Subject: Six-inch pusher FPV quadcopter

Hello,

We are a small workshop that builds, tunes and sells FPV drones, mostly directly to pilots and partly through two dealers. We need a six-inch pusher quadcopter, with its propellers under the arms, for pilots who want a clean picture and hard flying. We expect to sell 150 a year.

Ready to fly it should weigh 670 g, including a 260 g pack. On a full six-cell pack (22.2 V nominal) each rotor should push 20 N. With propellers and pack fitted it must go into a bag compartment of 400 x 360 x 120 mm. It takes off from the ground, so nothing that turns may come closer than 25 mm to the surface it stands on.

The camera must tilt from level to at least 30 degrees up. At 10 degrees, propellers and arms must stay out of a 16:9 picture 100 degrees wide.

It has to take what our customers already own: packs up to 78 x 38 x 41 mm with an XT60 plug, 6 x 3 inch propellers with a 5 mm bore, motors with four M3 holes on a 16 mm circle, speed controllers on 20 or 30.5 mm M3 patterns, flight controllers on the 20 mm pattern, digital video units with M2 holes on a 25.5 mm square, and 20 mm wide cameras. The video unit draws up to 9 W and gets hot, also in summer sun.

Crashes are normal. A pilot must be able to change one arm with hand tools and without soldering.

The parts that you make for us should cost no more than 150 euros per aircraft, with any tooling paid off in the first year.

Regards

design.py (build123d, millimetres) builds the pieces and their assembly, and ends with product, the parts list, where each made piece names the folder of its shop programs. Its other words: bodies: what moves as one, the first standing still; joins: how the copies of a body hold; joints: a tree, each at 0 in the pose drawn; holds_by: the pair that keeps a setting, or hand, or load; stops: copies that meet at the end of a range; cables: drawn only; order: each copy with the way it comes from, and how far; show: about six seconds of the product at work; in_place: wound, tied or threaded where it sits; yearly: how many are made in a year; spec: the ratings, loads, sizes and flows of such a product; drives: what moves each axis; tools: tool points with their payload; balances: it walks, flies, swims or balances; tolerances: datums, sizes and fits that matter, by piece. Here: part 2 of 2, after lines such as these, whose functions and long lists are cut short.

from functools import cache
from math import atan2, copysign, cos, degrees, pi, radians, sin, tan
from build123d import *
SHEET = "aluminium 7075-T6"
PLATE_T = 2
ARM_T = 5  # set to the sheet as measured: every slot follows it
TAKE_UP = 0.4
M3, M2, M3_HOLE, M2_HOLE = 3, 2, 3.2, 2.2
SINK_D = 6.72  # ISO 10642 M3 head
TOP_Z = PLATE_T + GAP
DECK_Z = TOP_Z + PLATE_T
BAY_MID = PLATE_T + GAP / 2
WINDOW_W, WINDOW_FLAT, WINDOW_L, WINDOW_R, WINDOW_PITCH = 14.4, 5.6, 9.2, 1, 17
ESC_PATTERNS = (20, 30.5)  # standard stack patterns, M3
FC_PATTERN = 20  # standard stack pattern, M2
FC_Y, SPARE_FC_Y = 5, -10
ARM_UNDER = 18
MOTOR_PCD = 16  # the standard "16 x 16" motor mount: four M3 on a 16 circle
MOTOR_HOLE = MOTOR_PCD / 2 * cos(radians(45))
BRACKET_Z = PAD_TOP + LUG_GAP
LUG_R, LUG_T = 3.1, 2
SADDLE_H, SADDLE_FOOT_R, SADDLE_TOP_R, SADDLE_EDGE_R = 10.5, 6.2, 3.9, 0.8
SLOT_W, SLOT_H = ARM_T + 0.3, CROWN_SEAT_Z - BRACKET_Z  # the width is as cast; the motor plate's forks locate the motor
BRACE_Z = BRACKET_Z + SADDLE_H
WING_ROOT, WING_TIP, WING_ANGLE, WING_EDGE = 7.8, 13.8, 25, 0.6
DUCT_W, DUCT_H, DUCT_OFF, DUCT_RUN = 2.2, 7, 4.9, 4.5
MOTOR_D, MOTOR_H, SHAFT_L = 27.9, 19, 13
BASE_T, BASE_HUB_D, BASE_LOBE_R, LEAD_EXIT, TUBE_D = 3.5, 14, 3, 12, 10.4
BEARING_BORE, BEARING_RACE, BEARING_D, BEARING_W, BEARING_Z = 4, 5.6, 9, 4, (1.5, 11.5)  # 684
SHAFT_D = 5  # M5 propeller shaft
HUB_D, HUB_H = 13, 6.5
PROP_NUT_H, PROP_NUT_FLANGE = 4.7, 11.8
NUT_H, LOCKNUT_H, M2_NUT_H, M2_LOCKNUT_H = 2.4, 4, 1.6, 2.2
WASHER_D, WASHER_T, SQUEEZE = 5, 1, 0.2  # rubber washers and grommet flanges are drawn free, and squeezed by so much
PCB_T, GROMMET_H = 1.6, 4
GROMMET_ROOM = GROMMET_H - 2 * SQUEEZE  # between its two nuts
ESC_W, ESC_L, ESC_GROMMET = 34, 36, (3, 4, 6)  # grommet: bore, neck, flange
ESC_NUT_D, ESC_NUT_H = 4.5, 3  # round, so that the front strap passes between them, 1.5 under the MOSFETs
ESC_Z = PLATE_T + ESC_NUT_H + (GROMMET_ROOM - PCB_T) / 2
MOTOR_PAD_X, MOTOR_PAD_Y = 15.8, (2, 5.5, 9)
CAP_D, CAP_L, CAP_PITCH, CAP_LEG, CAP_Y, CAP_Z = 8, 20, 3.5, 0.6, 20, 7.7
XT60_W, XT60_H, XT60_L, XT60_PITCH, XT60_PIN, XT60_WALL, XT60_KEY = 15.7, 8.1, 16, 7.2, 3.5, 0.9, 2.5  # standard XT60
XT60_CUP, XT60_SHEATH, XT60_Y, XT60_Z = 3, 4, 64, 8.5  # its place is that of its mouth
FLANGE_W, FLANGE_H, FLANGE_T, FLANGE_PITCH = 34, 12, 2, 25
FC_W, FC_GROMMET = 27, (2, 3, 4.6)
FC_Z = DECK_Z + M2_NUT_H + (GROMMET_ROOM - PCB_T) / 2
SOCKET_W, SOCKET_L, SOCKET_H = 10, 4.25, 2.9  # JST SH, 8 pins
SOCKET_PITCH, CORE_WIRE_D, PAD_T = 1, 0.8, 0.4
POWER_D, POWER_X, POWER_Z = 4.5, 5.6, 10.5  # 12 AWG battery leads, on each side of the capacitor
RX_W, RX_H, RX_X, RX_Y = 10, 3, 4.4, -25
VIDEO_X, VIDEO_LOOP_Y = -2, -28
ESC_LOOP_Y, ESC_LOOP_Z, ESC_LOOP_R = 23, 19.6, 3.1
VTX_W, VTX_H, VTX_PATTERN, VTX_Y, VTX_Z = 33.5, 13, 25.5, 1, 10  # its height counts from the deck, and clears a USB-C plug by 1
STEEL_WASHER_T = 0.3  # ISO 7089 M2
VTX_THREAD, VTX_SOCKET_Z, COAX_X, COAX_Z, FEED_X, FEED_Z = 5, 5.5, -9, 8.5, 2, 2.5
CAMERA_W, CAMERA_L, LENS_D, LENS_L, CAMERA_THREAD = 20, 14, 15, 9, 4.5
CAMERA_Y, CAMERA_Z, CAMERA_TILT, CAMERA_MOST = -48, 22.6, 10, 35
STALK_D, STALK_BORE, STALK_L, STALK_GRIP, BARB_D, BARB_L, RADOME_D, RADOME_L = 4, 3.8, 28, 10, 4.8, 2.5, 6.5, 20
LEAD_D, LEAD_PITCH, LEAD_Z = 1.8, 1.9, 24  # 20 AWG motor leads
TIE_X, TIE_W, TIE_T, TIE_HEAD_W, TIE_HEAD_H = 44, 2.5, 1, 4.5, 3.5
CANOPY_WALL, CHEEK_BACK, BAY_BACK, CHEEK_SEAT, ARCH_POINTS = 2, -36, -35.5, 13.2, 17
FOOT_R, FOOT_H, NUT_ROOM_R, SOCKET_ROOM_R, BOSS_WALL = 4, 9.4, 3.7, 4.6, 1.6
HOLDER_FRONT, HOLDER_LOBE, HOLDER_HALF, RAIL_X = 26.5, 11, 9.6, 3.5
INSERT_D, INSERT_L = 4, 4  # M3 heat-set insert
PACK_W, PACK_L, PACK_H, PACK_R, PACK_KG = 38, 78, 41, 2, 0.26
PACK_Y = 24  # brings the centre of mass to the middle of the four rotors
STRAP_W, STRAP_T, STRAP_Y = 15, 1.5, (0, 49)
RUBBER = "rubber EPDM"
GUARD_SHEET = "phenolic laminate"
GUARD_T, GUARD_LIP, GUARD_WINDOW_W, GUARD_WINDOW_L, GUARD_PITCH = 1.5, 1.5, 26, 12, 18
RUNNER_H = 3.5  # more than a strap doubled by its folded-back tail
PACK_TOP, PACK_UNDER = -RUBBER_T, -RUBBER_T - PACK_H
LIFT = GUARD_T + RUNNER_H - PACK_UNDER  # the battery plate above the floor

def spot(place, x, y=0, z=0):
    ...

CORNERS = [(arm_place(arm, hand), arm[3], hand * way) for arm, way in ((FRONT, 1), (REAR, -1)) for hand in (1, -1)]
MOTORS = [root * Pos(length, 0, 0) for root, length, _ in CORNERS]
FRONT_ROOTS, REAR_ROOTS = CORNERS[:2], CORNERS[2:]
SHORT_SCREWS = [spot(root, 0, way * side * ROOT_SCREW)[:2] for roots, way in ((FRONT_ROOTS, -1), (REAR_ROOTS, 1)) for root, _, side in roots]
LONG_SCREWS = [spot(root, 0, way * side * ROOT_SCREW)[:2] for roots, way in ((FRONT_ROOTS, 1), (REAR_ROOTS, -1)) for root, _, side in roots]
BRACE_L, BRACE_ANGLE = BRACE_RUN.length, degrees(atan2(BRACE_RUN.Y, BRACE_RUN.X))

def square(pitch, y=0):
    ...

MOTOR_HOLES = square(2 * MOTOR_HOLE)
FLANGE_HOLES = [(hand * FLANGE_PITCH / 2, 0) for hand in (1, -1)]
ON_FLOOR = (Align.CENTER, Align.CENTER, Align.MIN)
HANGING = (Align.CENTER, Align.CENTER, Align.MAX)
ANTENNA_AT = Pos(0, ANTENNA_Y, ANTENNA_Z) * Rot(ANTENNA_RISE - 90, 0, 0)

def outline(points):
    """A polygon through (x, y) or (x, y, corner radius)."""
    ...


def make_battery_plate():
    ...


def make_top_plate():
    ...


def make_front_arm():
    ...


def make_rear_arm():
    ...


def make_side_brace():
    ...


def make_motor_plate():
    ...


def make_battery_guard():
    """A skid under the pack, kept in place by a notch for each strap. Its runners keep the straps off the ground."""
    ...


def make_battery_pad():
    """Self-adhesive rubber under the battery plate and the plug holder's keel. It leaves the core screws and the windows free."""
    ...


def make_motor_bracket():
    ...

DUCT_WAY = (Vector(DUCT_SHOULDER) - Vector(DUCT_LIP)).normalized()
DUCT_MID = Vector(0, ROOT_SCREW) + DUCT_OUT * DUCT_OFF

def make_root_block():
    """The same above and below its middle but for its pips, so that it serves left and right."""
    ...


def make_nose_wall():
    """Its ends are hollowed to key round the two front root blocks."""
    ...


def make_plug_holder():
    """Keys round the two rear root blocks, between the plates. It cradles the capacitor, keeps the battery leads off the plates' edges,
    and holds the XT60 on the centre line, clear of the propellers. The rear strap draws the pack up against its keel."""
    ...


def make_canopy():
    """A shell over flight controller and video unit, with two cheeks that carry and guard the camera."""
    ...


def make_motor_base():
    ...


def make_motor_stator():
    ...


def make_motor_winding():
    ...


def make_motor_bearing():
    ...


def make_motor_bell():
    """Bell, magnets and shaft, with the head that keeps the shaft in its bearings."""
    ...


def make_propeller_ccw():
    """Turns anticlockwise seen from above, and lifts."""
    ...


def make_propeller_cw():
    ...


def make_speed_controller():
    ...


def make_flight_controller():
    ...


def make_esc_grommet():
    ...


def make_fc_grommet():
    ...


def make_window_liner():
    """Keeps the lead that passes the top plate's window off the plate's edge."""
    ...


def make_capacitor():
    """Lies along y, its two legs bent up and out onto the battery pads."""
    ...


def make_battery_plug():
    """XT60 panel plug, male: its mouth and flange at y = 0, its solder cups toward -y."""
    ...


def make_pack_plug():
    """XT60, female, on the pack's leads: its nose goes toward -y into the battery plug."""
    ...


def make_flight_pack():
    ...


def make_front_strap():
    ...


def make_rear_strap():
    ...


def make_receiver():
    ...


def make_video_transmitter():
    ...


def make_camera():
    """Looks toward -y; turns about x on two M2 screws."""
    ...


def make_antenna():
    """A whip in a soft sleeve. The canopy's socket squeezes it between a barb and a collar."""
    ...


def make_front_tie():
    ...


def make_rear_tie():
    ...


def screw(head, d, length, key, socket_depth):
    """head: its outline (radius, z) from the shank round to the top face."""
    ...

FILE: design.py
def button_screw(length):  # ISO 7380 M3
    return screw([(1.5, 0), (2.85, 0), (2.85, 0.25), (2.3, 1.25, 2), (1.2, 1.65)], 3, length, 2, 1.1)


def sunk_screw(length):  # ISO 10642 M3
    return screw([(1.5, 1.5 - SINK_D / 2), (SINK_D / 2, 0)], 3, length, 2, 1.3)


def cap_screw(length):  # ISO 4762 M2
    return screw([(1, 0), (1.9, 0), (1.9, 1.8), (1.75, 2)], 2, length, 1.5, 1.1)


def nut(d, flats, height, collar=0):
    edge = 0.08 * flats
    cap = [(0.47 * flats, height), (0.4 * flats, height + collar), (d / 2, height + collar)] if collar else [(d / 2, height)]
    profile = Plane.XZ * outline([(d / 2, 0), (flats / 2, 0), (flats / 2 + 1.3 * edge, edge), (flats / 2 + 1.3 * edge, height - edge), (flats / 2, height), *cap])
    with BuildPart() as hexagon:
        revolve(profile, Axis.Z)
        with BuildSketch():
            RegularPolygon(flats / 2 + 0.001, 6, major_radius=False)
        extrude(amount=height + collar, mode=Mode.INTERSECT)
    return hexagon.part


def make_propeller_nut():
    """Its flange spreads the clamp over the plastic hub."""
    locknut = nut(SHAFT_D, 8, PROP_NUT_H, 1.5)
    with BuildPart() as flanged:
        add(locknut)
        Cone(PROP_NUT_FLANGE / 2, PROP_NUT_FLANGE / 2 - 0.6, 1, align=ON_FLOOR)
        Hole(SHAFT_D / 2)
    return flanged.part


def ring(outside, bore, height):
    with BuildPart() as plain:
        Cylinder(outside / 2, height, align=ON_FLOOR)
        Hole(bore / 2)
    return plain.part


def make_tilt_washer():
    """Rubber, at its free thickness: squeezed under the screw's head, it presses the cheek on the camera."""
    return ring(WASHER_D, M2_HOLE, WASHER_T)


def make_transmitter_washer():
    return ring(WASHER_D, M2_HOLE, STEEL_WASHER_T)


def make_esc_nut():
    return ring(ESC_NUT_D, M3, ESC_NUT_H)


def make_plug_insert():
    with BuildPart() as insert:
        Cylinder(INSERT_D / 2, INSERT_L, align=HANGING)
        Hole(M3 / 2)
    return insert.part


# ---- Assembly
def at(x=0, y=0, z=0):
    return Pos(x, y, LIFT + z)


def on(place, x=0, y=0, z=0):
    return at(z=z) * place * Pos(x, y, 0)


FLIP = Rot(180, 0, 0)
ON_EDGE = Rot(90, 0, 0) * Pos(0, 0, -ARM_T / 2)
CAMERA_AT = at(0, CAMERA_Y, DECK_Z + CAMERA_Z) * Rot(-CAMERA_TILT, 0, 0)
VTX_SEAT = DECK_Z + VTX_Z + VTX_H + CANOPY_WALL
PLUG_AT = at(0, XT60_Y, XT60_Z)
FACING_AFT = Rot(-90, 0, 0)
PROP_Z = ARM_UNDER - MOTOR_H
SPINS = (1, -1, -1, 1)  # anticlockwise from above: front right and rear left
PROP_PLACES = [at(z=PROP_Z) * Pos(motor.position) * Rot(0, 0, angle) for motor, angle in zip(MOTORS, (60, 90, 60, 90))]

if __name__ == "__main__":
    front_arm, rear_arm, brace, pad, bracket = make_front_arm(), make_rear_arm(), make_side_brace(), make_motor_plate(), make_motor_bracket()
    block, front_tie, rear_tie = make_root_block(), make_front_tie(), make_rear_tie()
    esc_nut, insert, steel_washer = make_esc_nut(), make_plug_insert(), make_transmitter_washer()
    base, stator, winding, bearing, bell = make_motor_base(), make_motor_stator(), make_motor_winding(), make_motor_bearing(), make_motor_bell()
    ccw, cw, esc_grommet, fc_grommet = make_propeller_ccw(), make_propeller_cw(), make_esc_grommet(), make_fc_grommet()
    m3x5, m3x6, m3x8, m3x12, m3x20, m3x30 = button_screw(5), button_screw(6), button_screw(8), sunk_screw(12), sunk_screw(20), sunk_screw(30)
    m2x6, m2x8, m2x10, washer, propeller_nut = cap_screw(6), cap_screw(8), cap_screw(10), make_tilt_washer(), make_propeller_nut()
    m2_nut, m2_locknut = nut(2, 4, M2_NUT_H), nut(2, 4, M2_NUT_H, M2_LOCKNUT_H - M2_NUT_H)
    m3_nut, m3_locknut = nut(3, 5.5, NUT_H), nut(3, 5.5, NUT_H, LOCKNUT_H - NUT_H)
    esc_posts, fc_posts = square(ESC_PATTERNS[0]), square(FC_PATTERN, FC_Y)
    assembly = Compound(children=[
        at() * make_battery_plate(),  # Battery plate-1
        at(z=TOP_Z) * make_top_plate(),  # Top plate-1
        *[on(root) * ON_EDGE * front_arm for root, _, _ in FRONT_ROOTS],  # Front arm
        *[on(root) * ON_EDGE * rear_arm for root, _, _ in REAR_ROOTS],  # Rear arm
        *[on(root, z=BAY_MID - side * TAKE_UP / 2) * Rot(90 - 90 * side, 0, 0) * block for root, _, side in CORNERS],  # Root block
        at(z=PLATE_T) * make_nose_wall(),  # Nose wall-1
        *[at(x, y) * FLIP * m3x20 for x, y in SHORT_SCREWS],  # Short core screw
        *[at(x, y) * FLIP * m3x30 for x, y in LONG_SCREWS],  # Long core screw
        *[at(x, y, DECK_Z) * m3_nut for x, y in SHORT_SCREWS + LONG_SCREWS],  # Core nut
        *[on(motor, z=ARM_UNDER) * pad for motor in MOTORS],  # Motor plate
        *[on(motor, z=BRACKET_Z) * bracket for motor in MOTORS],  # Motor bracket
        *[on(motor, x, y, BRACKET_Z + LUG_T) * m3x8 for motor in MOTORS for x, y in MOTOR_HOLES],  # Motor screw
        *[at(z=BRACE_Z) * Pos(motor.position) * Rot(0, 0, angle) * Pos(BRACE_L / 2, 0, 0) * brace for motor, angle in zip(MOTORS, (BRACE_ANGLE, 180 - BRACE_ANGLE))],  # Side brace
        *[on(motor, z=BRACE_Z + PLATE_T) * m3x5 for motor in MOTORS],  # Brace screw
        *[on(motor, z=ARM_UNDER) * base for motor in MOTORS],  # Motor base
        *[on(motor, z=ARM_UNDER) * stator for motor in MOTORS],  # Motor stator
        *[on(motor, z=ARM_UNDER) * winding for motor in MOTORS],  # Motor winding
        *[on(motor, z=ARM_UNDER - z) * bearing for motor in MOTORS for z in BEARING_Z],  # Motor bearing
        *[on(motor, z=ARM_UNDER) * bell for motor in MOTORS],  # Motor bell
        *[place * ccw for place, spin in zip(PROP_PLACES, SPINS) if spin > 0],  # Propeller CCW
        *[place * cw for place, spin in zip(PROP_PLACES, SPINS) if spin < 0],  # Propeller CW
        *[on(motor, z=PROP_Z - HUB_H) * FLIP * propeller_nut for motor in MOTORS],  # Propeller nut
        *[on(root, TIE_X) * Rot(0, 0, 90 - 90 * side) * front_tie for root, _, side in FRONT_ROOTS],  # Front tie
        *[on(root, TIE_X) * Rot(0, 0, 90 - 90 * side) * rear_tie for root, _, side in REAR_ROOTS],  # Rear tie
        *[at(x, y) * FLIP * m3x12 for x, y in esc_posts],  # ESC screw
        *[at(x, y, PLATE_T) * esc_nut for x, y in esc_posts],  # ESC nut
        *[at(x, y, ESC_Z + PCB_T / 2) * esc_grommet for x, y in esc_posts],  # ESC grommet
        *[at(x, y, PLATE_T + ESC_NUT_H + GROMMET_ROOM) * m3_nut for x, y in esc_posts],  # ESC lock nut
        at(z=ESC_Z) * make_speed_controller(),  # Speed controller-1
        at(0, CAP_Y, CAP_Z) * make_capacitor(),  # Capacitor-1
        at() * make_plug_holder(),  # Plug holder-1
        PLUG_AT * make_battery_plug(),  # Battery plug-1
        *[PLUG_AT * Pos(x, -FLANGE_T, z) * FACING_AFT * insert for x, z in FLANGE_HOLES],  # Plug insert
        *[PLUG_AT * Pos(x, 0, z) * FACING_AFT * m3x6 for x, z in FLANGE_HOLES],  # Plug screw
        at(z=TOP_Z) * make_window_liner(),  # Window liner-1
        *[at(x, y, TOP_Z) * FLIP * m2x10 for x, y in fc_posts],  # FC screw
        *[at(x, y, DECK_Z) * m2_nut for x, y in fc_posts],  # FC nut
        *[at(x, y, FC_Z + PCB_T / 2) * fc_grommet for x, y in fc_posts],  # FC grommet
        *[at(x, y, DECK_Z + M2_NUT_H + GROMMET_ROOM) * m2_locknut for x, y in fc_posts],  # FC lock nut
        at(0, FC_Y, FC_Z) * make_flight_controller(),  # Flight controller-1
        at(RX_X, RX_Y, DECK_Z) * make_receiver(),  # Receiver-1
        at(z=DECK_Z) * make_canopy(),  # Canopy-1
        *[at(x, y, DECK_Z + FOOT_H) * m3_locknut for x, y in LONG_SCREWS],  # Canopy nut
        at(0, VTX_Y, DECK_Z + VTX_Z) * make_video_transmitter(),  # Video transmitter-1
        *[at(x, y, VTX_SEAT) * steel_washer for x, y in square(VTX_PATTERN, VTX_Y)],  # Transmitter washer
        *[at(x, y, VTX_SEAT + STEEL_WASHER_T) * m2x6 for x, y in square(VTX_PATTERN, VTX_Y)],  # Transmitter screw
        at(z=DECK_Z) * ANTENNA_AT * make_antenna(),  # Antenna-1
        CAMERA_AT * make_camera(),  # Camera-1
        *[CAMERA_AT * Pos(hand * (CHEEK_SEAT - SQUEEZE), 0, 0) * Rot(0, hand * 90, 0) * washer for hand in (1, -1)],  # Tilt washer
        *[CAMERA_AT * Pos(hand * (CHEEK_SEAT - SQUEEZE + WASHER_T), 0, 0) * Rot(0, hand * 90, 0) * m2x8 for hand in (1, -1)],  # Tilt screw
        at(z=PACK_TOP) * make_battery_pad(),  # Battery pad-1
        at(0, PACK_Y, PACK_TOP) * make_flight_pack(),  # Flight pack-1
        at(0, PACK_Y, PACK_UNDER - GUARD_T - RUNNER_H) * make_battery_guard(),  # Battery guard-1
        at(0, STRAP_Y[0]) * make_front_strap(),  # Front strap-1
        at(0, STRAP_Y[1]) * make_rear_strap(),  # Rear strap-1
        PLUG_AT * make_pack_plug(),  # Pack plug-1
    ])


# ---- Wiring
def through(place, *points, body="frame"):
    """Cable points (x, y, z) with their headings, from a place's own frame."""
    turn = Rot(*place.orientation)
    return [[body, spot(place, *point), spot(turn, *heading)] for point, heading in points]


def motor_lead(corner, k):
    """From a pad of the speed controller, through the root block's duct and along the arm to the motor; k = -1, 0, 1 from below."""
    root, length, side = corner
    hand, aft = copysign(1, root.position.X), copysign(1, root.position.Y)
    rise, beside = k * LEAD_PITCH, ARM_T / 2 + LEAD_D / 2 + 0.1
    mouth, outlet = DUCT_MID - DUCT_WAY * DUCT_RUN, DUCT_MID + DUCT_WAY * DUCT_RUN
    drop = length - LEAD_EXIT - 16 + 2 * rise
    crank = radians(38)
    on_arm = [((mouth.X, mouth.Y, BAY_MID + rise), (*tuple(DUCT_WAY)[:2], 0)),
              ((outlet.X, outlet.Y, BAY_MID + rise), (*tuple(DUCT_WAY)[:2], 0)),
              ((WING_TIP - 1, beside, BAY_MID + 0.8 + rise), (1, 0, 0.35)),
              ((21 - rise * sin(crank), beside, 16 + rise * cos(crank)), (cos(crank), 0, sin(crank))),
              ((TIE_X - 5, beside, LEAD_Z + rise), (1, 0, 0)),
              ((max(drop - 9, TIE_X + TIE_W), beside, LEAD_Z + rise), (1, 0, 0)),
              ((drop + 5, beside, ARM_UNDER - BASE_T / 2), (1, 0, -0.15)),
              ((length - LEAD_EXIT, rise, ARM_UNDER - BASE_T / 2), (1, 0, 0))]
    solder = ((hand * MOTOR_PAD_X, aft * MOTOR_PAD_Y[k + 1], ESC_Z + PCB_T + PAD_T + LEAD_D / 2), (hand, aft * 0.4, 0))
    return through(at(), solder) + through(on(root), *[((x, side * y, z), (u, side * v, w)) for (x, y, z), (u, v, w) in on_arm])


def ribbon(cores, x, *points):
    """A flat lead that runs fore and aft at x, through (y, z, heading): plus, minus, then the signals."""
    colours = ["red plastic", "black plastic"] + ["white plastic"] * (cores - 2)
    return [{"d": CORE_WIRE_D, "finish": colour, "through": through(at(), *[((x + (k - (cores - 1) / 2) * SOCKET_PITCH, y, z), heading) for y, z, heading in points])}
            for k, colour in enumerate(colours)]


def copies(piece, first, last=None):
    return [f"{piece}-{n}" for n in (range(first, last + 1) if last else range(1, first + 1))]


def bought(name, finish, material="bolt steel 23MnB4", grams=None, **more):
    return {"bought": name, "finish": finish, "material": material, **({"grams": grams} if grams else {}), **more}


def tapped(d, pitch, start, end, male=False):
    return {"male": male, "d": d, "pitch": pitch, "from": start, "to": end}


UP, DOWN, AHEAD, AFT = [0, 0, 1], [0, 0, -1], [0, -1, 0], [0, 1, 0]
ARMS = copies("Front arm", 2) + copies("Rear arm", 2)
ROTORS = ["front right rotor", "front left rotor", "rear right rotor", "rear left rotor"]
PROPELLERS = ["Propeller CCW-1", "Propeller CW-1", "Propeller CW-2", "Propeller CCW-2"]
MOTOR = "brushless outrunner motor 2207 1860 KV 22.2 V 40 A, 12N14P, two 684 bearings"
ESC = "4-in-1 speed controller 45 A, 3-6S, with current limit, 20 x 20"
FC = "flight controller F722 with gyro, 5 V 2 A and 9 V 2 A outputs, 20 x 20"
STRAP = "hook-and-loop battery strap 15 x 250, rubber-faced, with buckle"
GREY, DARK, YELLOW, ORANGE, TIE_GREY = "#5a5a5a paint", "#383838 paint", "#d6d61c plastic", "#dc6c22 paint", "#5a5a5a plastic"
ESC_TOP, FC_SOCKET_Z, VTX_FRONT = ESC_Z + PCB_T, FC_Z + PCB_T + SOCKET_H / 2, VTX_Y - VTX_W / 2 - 0.3
LOOP_R = (DECK_Z + VTX_Z + VTX_SOCKET_Z - FC_SOCKET_Z) / 2
POLES = ((-1, "red rubber"), (1, "black rubber"))  # standard XT60: plus on its square side, minus on its bevelled side
PACK_LEAD_Y, PACK_LEAD_R = XT60_Y + XT60_L / 2 + XT60_SHEATH, 3 * POWER_D
KV, VOLTS, AMPS, PEAK_AMPS = 1860, 22.2, 25, 40
NM_PER_AMP = 60 / (2 * pi * KV)

product = {
    "name": "6-inch FPV quadcopter",
    "yearly": 150,
    "pieces": {
        "Battery plate": {"folder": "battery_plate", "material": SHEET, "finish": DARK},
        "Top plate": {"folder": "top_plate", "material": SHEET, "finish": DARK},
        "Front arm": {"folder": "front_arm", "material": SHEET, "finish": GREY},
        "Rear arm": {"folder": "rear_arm", "material": SHEET, "finish": GREY},
        "Side brace": {"folder": "side_brace", "material": SHEET, "finish": GREY},
        "Motor plate": {"folder": "motor_plate", "material": SHEET, "finish": GREY},
        "Motor bracket": {"folder": "motor_bracket", "material": "stainless steel 420", "finish": "stainless steel",
                          "threads": [tapped(3, 0.5, [0, 0, SADDLE_H], [0, 0, SLOT_H])]},
        "Root block": {"folder": "root_block", "material": "PETG", "finish": YELLOW},
        "Nose wall": {"folder": "nose_wall", "material": "PETG", "finish": YELLOW},
        "Canopy": {"folder": "canopy", "material": "ASA", "finish": "#3c3c3c plastic"},
        "Plug holder": {"folder": "plug_holder", "material": "PETG", "finish": "#3c3c3c plastic"},
        "Battery guard": {"folder": "battery_guard", "material": GUARD_SHEET, "finish": "#383838 plastic"},
        "Battery pad": {"folder": "battery_pad", "material": RUBBER, "finish": "black rubber"},
        "Short core screw": bought("ISO10642 M3x20", "#a85c08 paint"),
        "Long core screw": bought("ISO10642 M3x30", ORANGE),
        "Core nut": bought("ISO4032 M3 with thread lock", "#948a38 paint"),
        "Motor screw": bought("ISO7380 M3x8 with thread lock", ORANGE),  # through the base's whole thread, and 1.7 short of the windings
        "Brace screw": bought("ISO7380 M3x5 with thread lock", ORANGE),
        "Motor base": bought(MOTOR, "#3c3c3c paint", "aluminium 7075-T6", 3, threads=[tapped(3, 0.5, [x, y, 0], [x, y, -BASE_T]) for x, y in MOTOR_HOLES]),
        "Motor stator": bought(MOTOR, "steel", "electrical steel M270-35A", 7.5),
        "Motor winding": bought(MOTOR, "copper", "copper", 5.5),
        "Motor bearing": bought(MOTOR, "steel", "bearing steel 100Cr6", 1),
        "Motor bell": bought(MOTOR, "#484848 paint", "aluminium 7075-T6", 14,
                             threads=[tapped(SHAFT_D, 0.8, [0, 0, -MOTOR_H - SHAFT_L], [0, 0, -MOTOR_H - 4], male=True)]),
        "Propeller CCW": bought("two-blade propeller 6 x 3 inch, anticlockwise, 5 mm bore", "clear", "PC", 3.5),
        "Propeller CW": bought("two-blade propeller 6 x 3 inch, clockwise, 5 mm bore", "clear", "PC", 3.5),
        "Propeller nut": bought("flanged nylon-insert lock nut M5, low, 8 across flats", "blackened steel", threads=[tapped(SHAFT_D, 0.8, [0, 0, 0], [0, 0, PROP_NUT_H])]),
        "Front tie": bought("cable tie 2.5 x 100", TIE_GREY, "PA6", 0.1, flexible=True),
        "Rear tie": bought("cable tie 2.5 x 100", TIE_GREY, "PA6", 0.1, flexible=True),
        "Front strap": bought(STRAP, "black rubber", "fabric", 3),
        "Rear strap": bought(STRAP, "black rubber", "fabric", 3),
        # The pack is changed after each flight. Its balance lead is tucked under the rear strap
        "Flight pack": bought("lithium-polymer pack 6S 22.2 V 1500 mAh 120 C", "#2c2c2c plastic", "PET", 1000 * PACK_KG - 4),
        "Pack plug": bought("XT60 plug, female, with sheath, on the pack's leads", "#d6b81c plastic", "PA6", 4),
        "Window liner": bought("edge grommet strip for 2 mm plate, cut to length", "black rubber", "silicone"),
        "ESC screw": bought("ISO10642 M3x12", "blackened steel"),
        "ESC nut": bought("round knurled spacer M3 x 3, 4.5 across, with thread lock", "brass", "brass C360", threads=[tapped(3, 0.5, [0, 0, 0], [0, 0, ESC_NUT_H])]),
        "ESC lock nut": bought("ISO4032 M3 in nylon", "black plastic", "PA6"),  # grips its screw, and is no conductor beside the pads
        "ESC grommet": bought("damping grommet M3 for a 4 mm hole", "black rubber", "silicone"),
        "Speed controller": bought(ESC, "#1d3b2a plastic", "FR4", 12),
        "Capacitor": bought("low-ESR electrolytic capacitor 470 uF 35 V, 8 x 20", "black plastic", "aluminium 3003-H14", 2.2),
        "Battery plug": bought("XT60 panel plug, male, flange with two holes at 25, 60 A, 180 A in bursts", "#d6b81c plastic", "PA6", 5),
        "Plug insert": bought("INSERT M3x4", "brass", "brass C360"),
        "Plug screw": bought("ISO7380 M3x6 with nylon patch", "blackened steel"),
        "FC screw": bought("ISO4762 M2x10", "blackened steel"),
        "FC nut": bought("ISO4032 M2 with thread lock", "zinc steel"),
        "FC lock nut": bought("ISO10511 M2", "blackened steel"),
        "FC grommet": bought("damping grommet M2 for a 3 mm hole", "black rubber", "silicone"),
        "Flight controller": bought(FC, "#1d3b2a plastic", "FR4", 6),
        "Receiver": bought("2.4 GHz radio receiver 5 V 0.1 A with ceramic antenna, on foam tape", "black plastic", "FR4", 1),
        "Canopy nut": bought("ISO10511 M3", "blackened steel"),
        # Like all such units it is cooled by the air of flight: on the ground it idles at low power, and it turns itself down when hot.
        "Video transmitter": bought("digital video transmitter 7.4-26.4 V 9 W, low power until armed, 25.5 x 25.5", "#707070 paint", "aluminium 6061-T6", 17,
                                    threads=[tapped(2, 0.4, [x, y, VTX_H], [x, y, VTX_H - VTX_THREAD]) for x, y in square(VTX_PATTERN)]),
        "Transmitter washer": bought("ISO7089 M2", "zinc steel"),
        "Transmitter screw": bought("ISO4762 M2x6 with nylon patch", "blackened steel"),
        "Antenna": bought("5.8 GHz dual whip antenna in a soft sleeve, two coaxial leads", "black rubber", "TPE", 3),
        "Camera": bought("digital FPV camera, 20 mm, fed by its coaxial lead", "black plastic", "aluminium 6061-T6", 15,
                         threads=[tapped(2, 0.4, [hand * CAMERA_W / 2, 0, 0], [hand * (CAMERA_W / 2 - CAMERA_THREAD), 0, 0]) for hand in (1, -1)]),
        "Tilt washer": bought("rubber washer 2.2 x 5 x 1", "black rubber", RUBBER),
        "Tilt screw": bought("ISO4762 M2x8 with nylon patch", "blackened steel"),
    },
    # The lugs' soles are gauged from the slot's roof, so that the lugs never seat before the arm is gripped.
    "tolerances": {"Motor bracket": {"datums": [[M3, 0, SLOT_H], [MOTOR_HOLE, MOTOR_HOLE, LUG_T / 2], [-MOTOR_HOLE, -MOTOR_HOLE, LUG_T / 2]],
                                     "features": [{"at": [MOTOR_PCD / 2, MOTOR_HOLE, 0], "place": 0.01}]}},
    "bodies": {
        "frame": ["Battery plate-1"],
        **{name: [f"Motor bell-{n}", propeller, f"Propeller nut-{n}"] for n, (name, propeller) in enumerate(zip(ROTORS, PROPELLERS), 1)},
        "camera": ["Camera-1", *copies("Tilt screw", 2), *copies("Tilt washer", 2)],
    },
    "joins": [
        ["Capacitor-1", "Speed controller-1", "solder"],
        ["Receiver-1", "Top plate-1", "glue"],  # double-sided foam tape
        ["Antenna-1", "Canopy-1", "press"],  # the soft sleeve gives, and its barb catches behind the socket
        *[[f"{end} tie-{n}", f"{end} arm-{n}", "tie"] for end in ("Front", "Rear") for n in (1, 2)],
        *[[insert, "Plug holder-1", "press"] for insert in copies("Plug insert", 2)],  # set hot
        ["Battery pad-1", "Battery plate-1", "glue"],
        ["Battery pad-1", "Plug holder-1", "glue"],
        *[[f"{end} strap-1", held, "tie"] for end, bearer in (("Front", "Battery plate-1"), ("Rear", "Plug holder-1")) for held in (bearer, "Flight pack-1", "Battery guard-1")],
        ["Pack plug-1", "Battery plug-1", "press"],  # the split pins spring in their sockets
    ],
    "joints": [
        *[{"name": name, "type": "hinge", "on": "frame", "moves": name, "at": spot(on(motor, z=ARM_UNDER), 0, 0, -MOTOR_H / 2), "axis": UP} for name, motor in zip(ROTORS, MOTORS)],
        {"name": "camera tilt", "type": "hinge", "on": "frame", "moves": "camera", "at": spot(CAMERA_AT, 0), "axis": [-1, 0, 0],
         "range": [-CAMERA_TILT, CAMERA_MOST - CAMERA_TILT], "holds_by": ["Tilt washer-1", "Canopy-1"]},
    ],
    "stops": [{"joint": "camera tilt", "at": angle - CAMERA_TILT, "between": ["Camera-1", "Canopy-1"]} for angle in (0, CAMERA_MOST)],
    "drives": [{"joint": name, "by": [f"Motor stator-{n}", f"Motor bell-{n}"], "rated": round(AMPS * NM_PER_AMP, 2), "peak": round(PEAK_AMPS * NM_PER_AMP, 2),
                "speed": KV * VOLTS * 6} for n, name in enumerate(ROTORS, 1)],
    # The rated payload is the flight pack itself. The aircraft takes off from the guard under it, with its shafts 33 above the ground.
    "tools": [{"on": "Battery plate-1", "at": spot(at(), 0, PACK_Y, PACK_TOP - PACK_H / 2), "payload_kg": PACK_KG}],
    "balances": True,  # it flies

    # Rails:
    #   22.2 V (25.2 full), 6 A in a hover, 60 A steady, 160 A for seconds: flight pack, XT60 plugs, two 12 AWG leads, speed controller, capacitor.
    #   Such an aircraft has no fuse: the speed controller limits the current, and the flight controller warns of low cells.
    #   Motors: each on one 45 A channel of the speed controller, by three 20 AWG leads. No brakes or encoders: it reads the back voltage.
    #   22.2 V, 1 A, with four motor signals and the current reading: speed controller to flight controller, 8-wire lead.
    #   9 V, 2 A, with a serial pair: flight controller to video transmitter, 6-wire lead. Camera and antenna hang on it by coaxial leads.
    #   5 V, 2 A, with a serial pair: flight controller to receiver, 4-wire lead. Gyro and accelerometer are on the flight controller.
    #   Stop: the radio's disarm switch, or loss of its signal, cuts all four drives. The XT60 is the main switch.
    "cables": [
        *[{"d": LEAD_D, "finish": "black rubber", "through": motor_lead(corner, k)} for corner in CORNERS for k in (-1, 0, 1)],
        *[{"d": POWER_D, "finish": finish, "through": through(at(),
            ((hand * POWER_X, ESC_L / 2 - 3, ESC_TOP + PAD_T + POWER_D / 2), AFT), ((hand * POWER_X, HOLDER_FRONT, POWER_Z), AFT),
            ((hand * POWER_X, CAP_Y + CAP_L - 2, POWER_Z), AFT), ((hand * (XT60_PITCH + 1) / 2, XT60_Y - XT60_L - XT60_CUP, XT60_Z + 0.7), (-hand * 0.4, 1, -0.35)))}
          for hand, finish in POLES],
        # The pack's leads are 55 long and held at both ends, so that even limp they do not reach the rear propellers.
        *[{"d": POWER_D, "finish": finish, "through": through(at(hand * XT60_PITCH / 2, 0, XT60_Z),
            ((0, PACK_LEAD_Y, 0), AFT), ((0, PACK_LEAD_Y + PACK_LEAD_R, -PACK_LEAD_R), DOWN), ((0, PACK_LEAD_Y, -2 * PACK_LEAD_R), AHEAD),
            ((0, PACK_Y + PACK_L / 2, -2 * PACK_LEAD_R), AHEAD))} for hand, finish in POLES],
        # The loops give slack to pull the plugs, and to lift the canopy and the flight controller off their screws first.
        *ribbon(8, 0, (0, ESC_TOP + SOCKET_L, UP), (0, TOP_Z, UP), (WINDOW_L / 2 - 1, FC_Z - 1, AFT), (FC_Y + WINDOW_L, FC_Z - 1, AFT),
                (ESC_LOOP_Y, ESC_LOOP_Z - ESC_LOOP_R, AFT), (ESC_LOOP_Y + ESC_LOOP_R, ESC_LOOP_Z, UP), (ESC_LOOP_Y, ESC_LOOP_Z + ESC_LOOP_R, AHEAD),
                (FC_Y + FC_W / 2, FC_SOCKET_Z, AHEAD)),
        *ribbon(6, VIDEO_X, (FC_Y - FC_W / 2, FC_SOCKET_Z, AHEAD), (VIDEO_LOOP_Y, FC_SOCKET_Z, AHEAD), (VIDEO_LOOP_Y - LOOP_R, FC_SOCKET_Z + LOOP_R, UP),
                (VIDEO_LOOP_Y, FC_SOCKET_Z + 2 * LOOP_R, AFT), (VTX_FRONT, FC_SOCKET_Z + 2 * LOOP_R, AFT)),
        *ribbon(4, RX_X, (FC_Y - FC_W / 2 + 1, FC_Z + PCB_T + PAD_T + CORE_WIRE_D / 2, AHEAD), (RX_Y + 2, DECK_Z + RX_H + CORE_WIRE_D / 2, (0, -1, -0.2))),
        {"d": 1.2, "finish": "black rubber", "through": through(at(), ((COAX_X, VTX_FRONT, DECK_Z + VTX_Z + COAX_Z), AHEAD))
            + through(CAMERA_AT, ((0, CAMERA_L / 2, 2), AHEAD), body="camera")},
        *[{"d": 1.1, "finish": "black rubber", "through": through(at(), ((hand * FEED_X, VTX_Y + VTX_W / 2 + 0.3, DECK_Z + VTX_Z + FEED_Z), AFT))
            + through(at(z=DECK_Z) * ANTENNA_AT, ((hand * 0.6, 0, -BARB_L), UP))} for hand in (1, -1)],
    ],
    "order": [
        # Each motor goes on its arm first. It stands base up, and plate, arm, bracket and screws are stacked on it from above.
        *[{"group": f"corner {n}", "steps": [
            {"put": [f"Motor base-{n}", f"Motor stator-{n}", f"Motor winding-{n}", *copies("Motor bearing", 2 * n - 1, 2 * n), f"Motor bell-{n}"]},
            {"put": [f"Motor plate-{n}"], "from": UP, "travel": 10},
            {"put": [arm], "from": UP, "travel": 15},
            {"put": [f"Motor bracket-{n}"], "from": UP, "travel": 15},
            {"put": copies("Motor screw", 4 * n - 3, 4 * n), "from": UP, "travel": 20}]} for n, arm in enumerate(ARMS, 1)],
        {"group": "tail", "steps": [
            {"put": ["Plug holder-1"]},
            {"put": copies("Plug insert", 2), "from": AFT, "travel": 8},
            {"put": ["Battery plug-1"], "from": AFT, "travel": 25},  # with its leads soldered on
            {"put": copies("Plug screw", 2), "from": AFT, "travel": 10}]},
        {"group": "power", "steps": [
            {"put": ["Speed controller-1"]},
            {"put": copies("ESC grommet", 4), "from": UP, "travel": 8},
            {"put": ["Capacitor-1"], "from": UP, "travel": 15},
            {"put": ["@tail"], "from": AFT, "travel": 20}]},  # the battery leads are soldered to their pads
        {"group": "control", "steps": [{"put": ["Flight controller-1"]}, {"put": copies("FC grommet", 4), "from": UP, "travel": 8}]},
        {"group": "deck", "steps": [
            {"put": ["Top plate-1"]},
            {"put": ["Window liner-1"], "from": UP, "travel": 6},
            {"put": copies("FC screw", 4), "from": DOWN, "travel": 12},
            {"put": copies("FC nut", 4), "from": UP, "travel": 12}]},
        {"put": ["Battery plate-1"]},
        {"put": copies("ESC screw", 4), "from": DOWN, "travel": 15},
        {"put": copies("ESC nut", 4), "from": UP, "travel": 15},
        {"put": copies("Short core screw", 4) + copies("Long core screw", 4), "from": DOWN, "travel": 35},
        {"put": copies("Root block", 4), "from": UP, "travel": 35},
        {"put": ["Nose wall-1"], "from": UP, "travel": 20},
        {"put": ["@power"], "from": UP, "travel": 35},
        {"put": copies("ESC lock nut", 4), "from": UP, "travel": 10},
        # The plate now lies on a bench block 14 high. Each arm stands in its root block and mortise, and on its motor's shaft.
        *[{"put": [f"@corner {n}"], "from": UP, "travel": 35} for n in range(1, 5)],
        # The motors' leads go through the ducts to their pads. The 8-wire lead is plugged in, and comes up through the deck's window.
        {"put": ["@deck"], "from": UP, "travel": 30},
        {"put": copies("Core nut", 8), "from": UP, "travel": 20},
        {"put": copies("Front tie", 2) + copies("Rear tie", 2), "in_place": "tied"},
        {"put": ["@control"], "from": UP, "travel": 15},
        {"put": copies("FC lock nut", 4), "from": UP, "travel": 10},
        {"put": copies("Side brace", 2), "from": UP, "travel": 10},
        {"put": copies("Brace screw", 4), "from": UP, "travel": 10},
        {"put": ["Receiver-1"], "from": UP, "travel": 20},
        {"group": "hood", "steps": [
            {"put": ["Canopy-1"]},
            {"put": ["Video transmitter-1"], "from": DOWN, "travel": 30},
            {"put": copies("Transmitter washer", 4), "from": UP, "travel": 12},
            {"put": copies("Transmitter screw", 4), "from": UP, "travel": 12},
            {"put": ["Camera-1"], "from": UP, "travel": 35},
            *[{"put": [f"{piece}-{n}"], "from": [hand, 0, 0], "travel": 15} for n, hand in ((1, 1), (2, -1)) for piece in ("Tilt washer", "Tilt screw")],
            {"put": ["Antenna-1"], "from": spot(Rot(*ANTENNA_AT.orientation), *UP), "travel": 15}]},
        # The core nuts' lock has cured, and its excess is wiped off, before the canopy's feet go onto them. Screws in the prints go in dry.
        {"put": ["@hood"], "from": UP, "travel": 35},
        {"put": copies("Canopy nut", 4), "from": UP, "travel": 25},
        {"put": PROPELLERS, "from": DOWN, "travel": 20},
        {"put": copies("Propeller nut", 4), "from": DOWN, "travel": 10},
        {"put": ["Battery pad-1"], "from": DOWN, "travel": 20},
        {"put": ["Flight pack-1"], "from": DOWN, "travel": 20},
        {"put": ["Battery guard-1"], "from": DOWN, "travel": 10},
        {"put": ["Front strap-1", "Rear strap-1"], "in_place": "threaded"},
        {"put": ["Pack plug-1"], "from": AFT, "travel": 12},
    ],
    "show": [
        {"move": {"camera tilt": 20}, "seconds": 1},
        {"move": {name: 720 * spin for name, spin in zip(ROTORS, SPINS)}, "seconds": 1.5},
        {"move": {name: 3600 * spin for name, spin in zip(ROTORS, SPINS)}, "seconds": 3, "steady": True},
        {"move": {"camera tilt": 0}, "seconds": 0.8},
    ],
    # An XT60 parts at 40 N.
    "spec": {"grams": 410 + 1000 * PACK_KG, "volts": VOLTS, "mates": [["Motor plate-1", f"PCD {MOTOR_PCD}"]],
             "loads": [{"on": f"Motor base-{n}", "newtons": 20, "way": UP} for n in range(1, 5)] + [{"on": "Battery plate-1", "newtons": 31, "way": DOWN}]
             + [{"on": "Plug holder-1", "newtons": 16, "way": DOWN, "at": spot(at(), 0, STRAP_Y[1], TOP_Z)}, {"on": "Battery plug-1", "newtons": 40, "way": AFT}]},
}
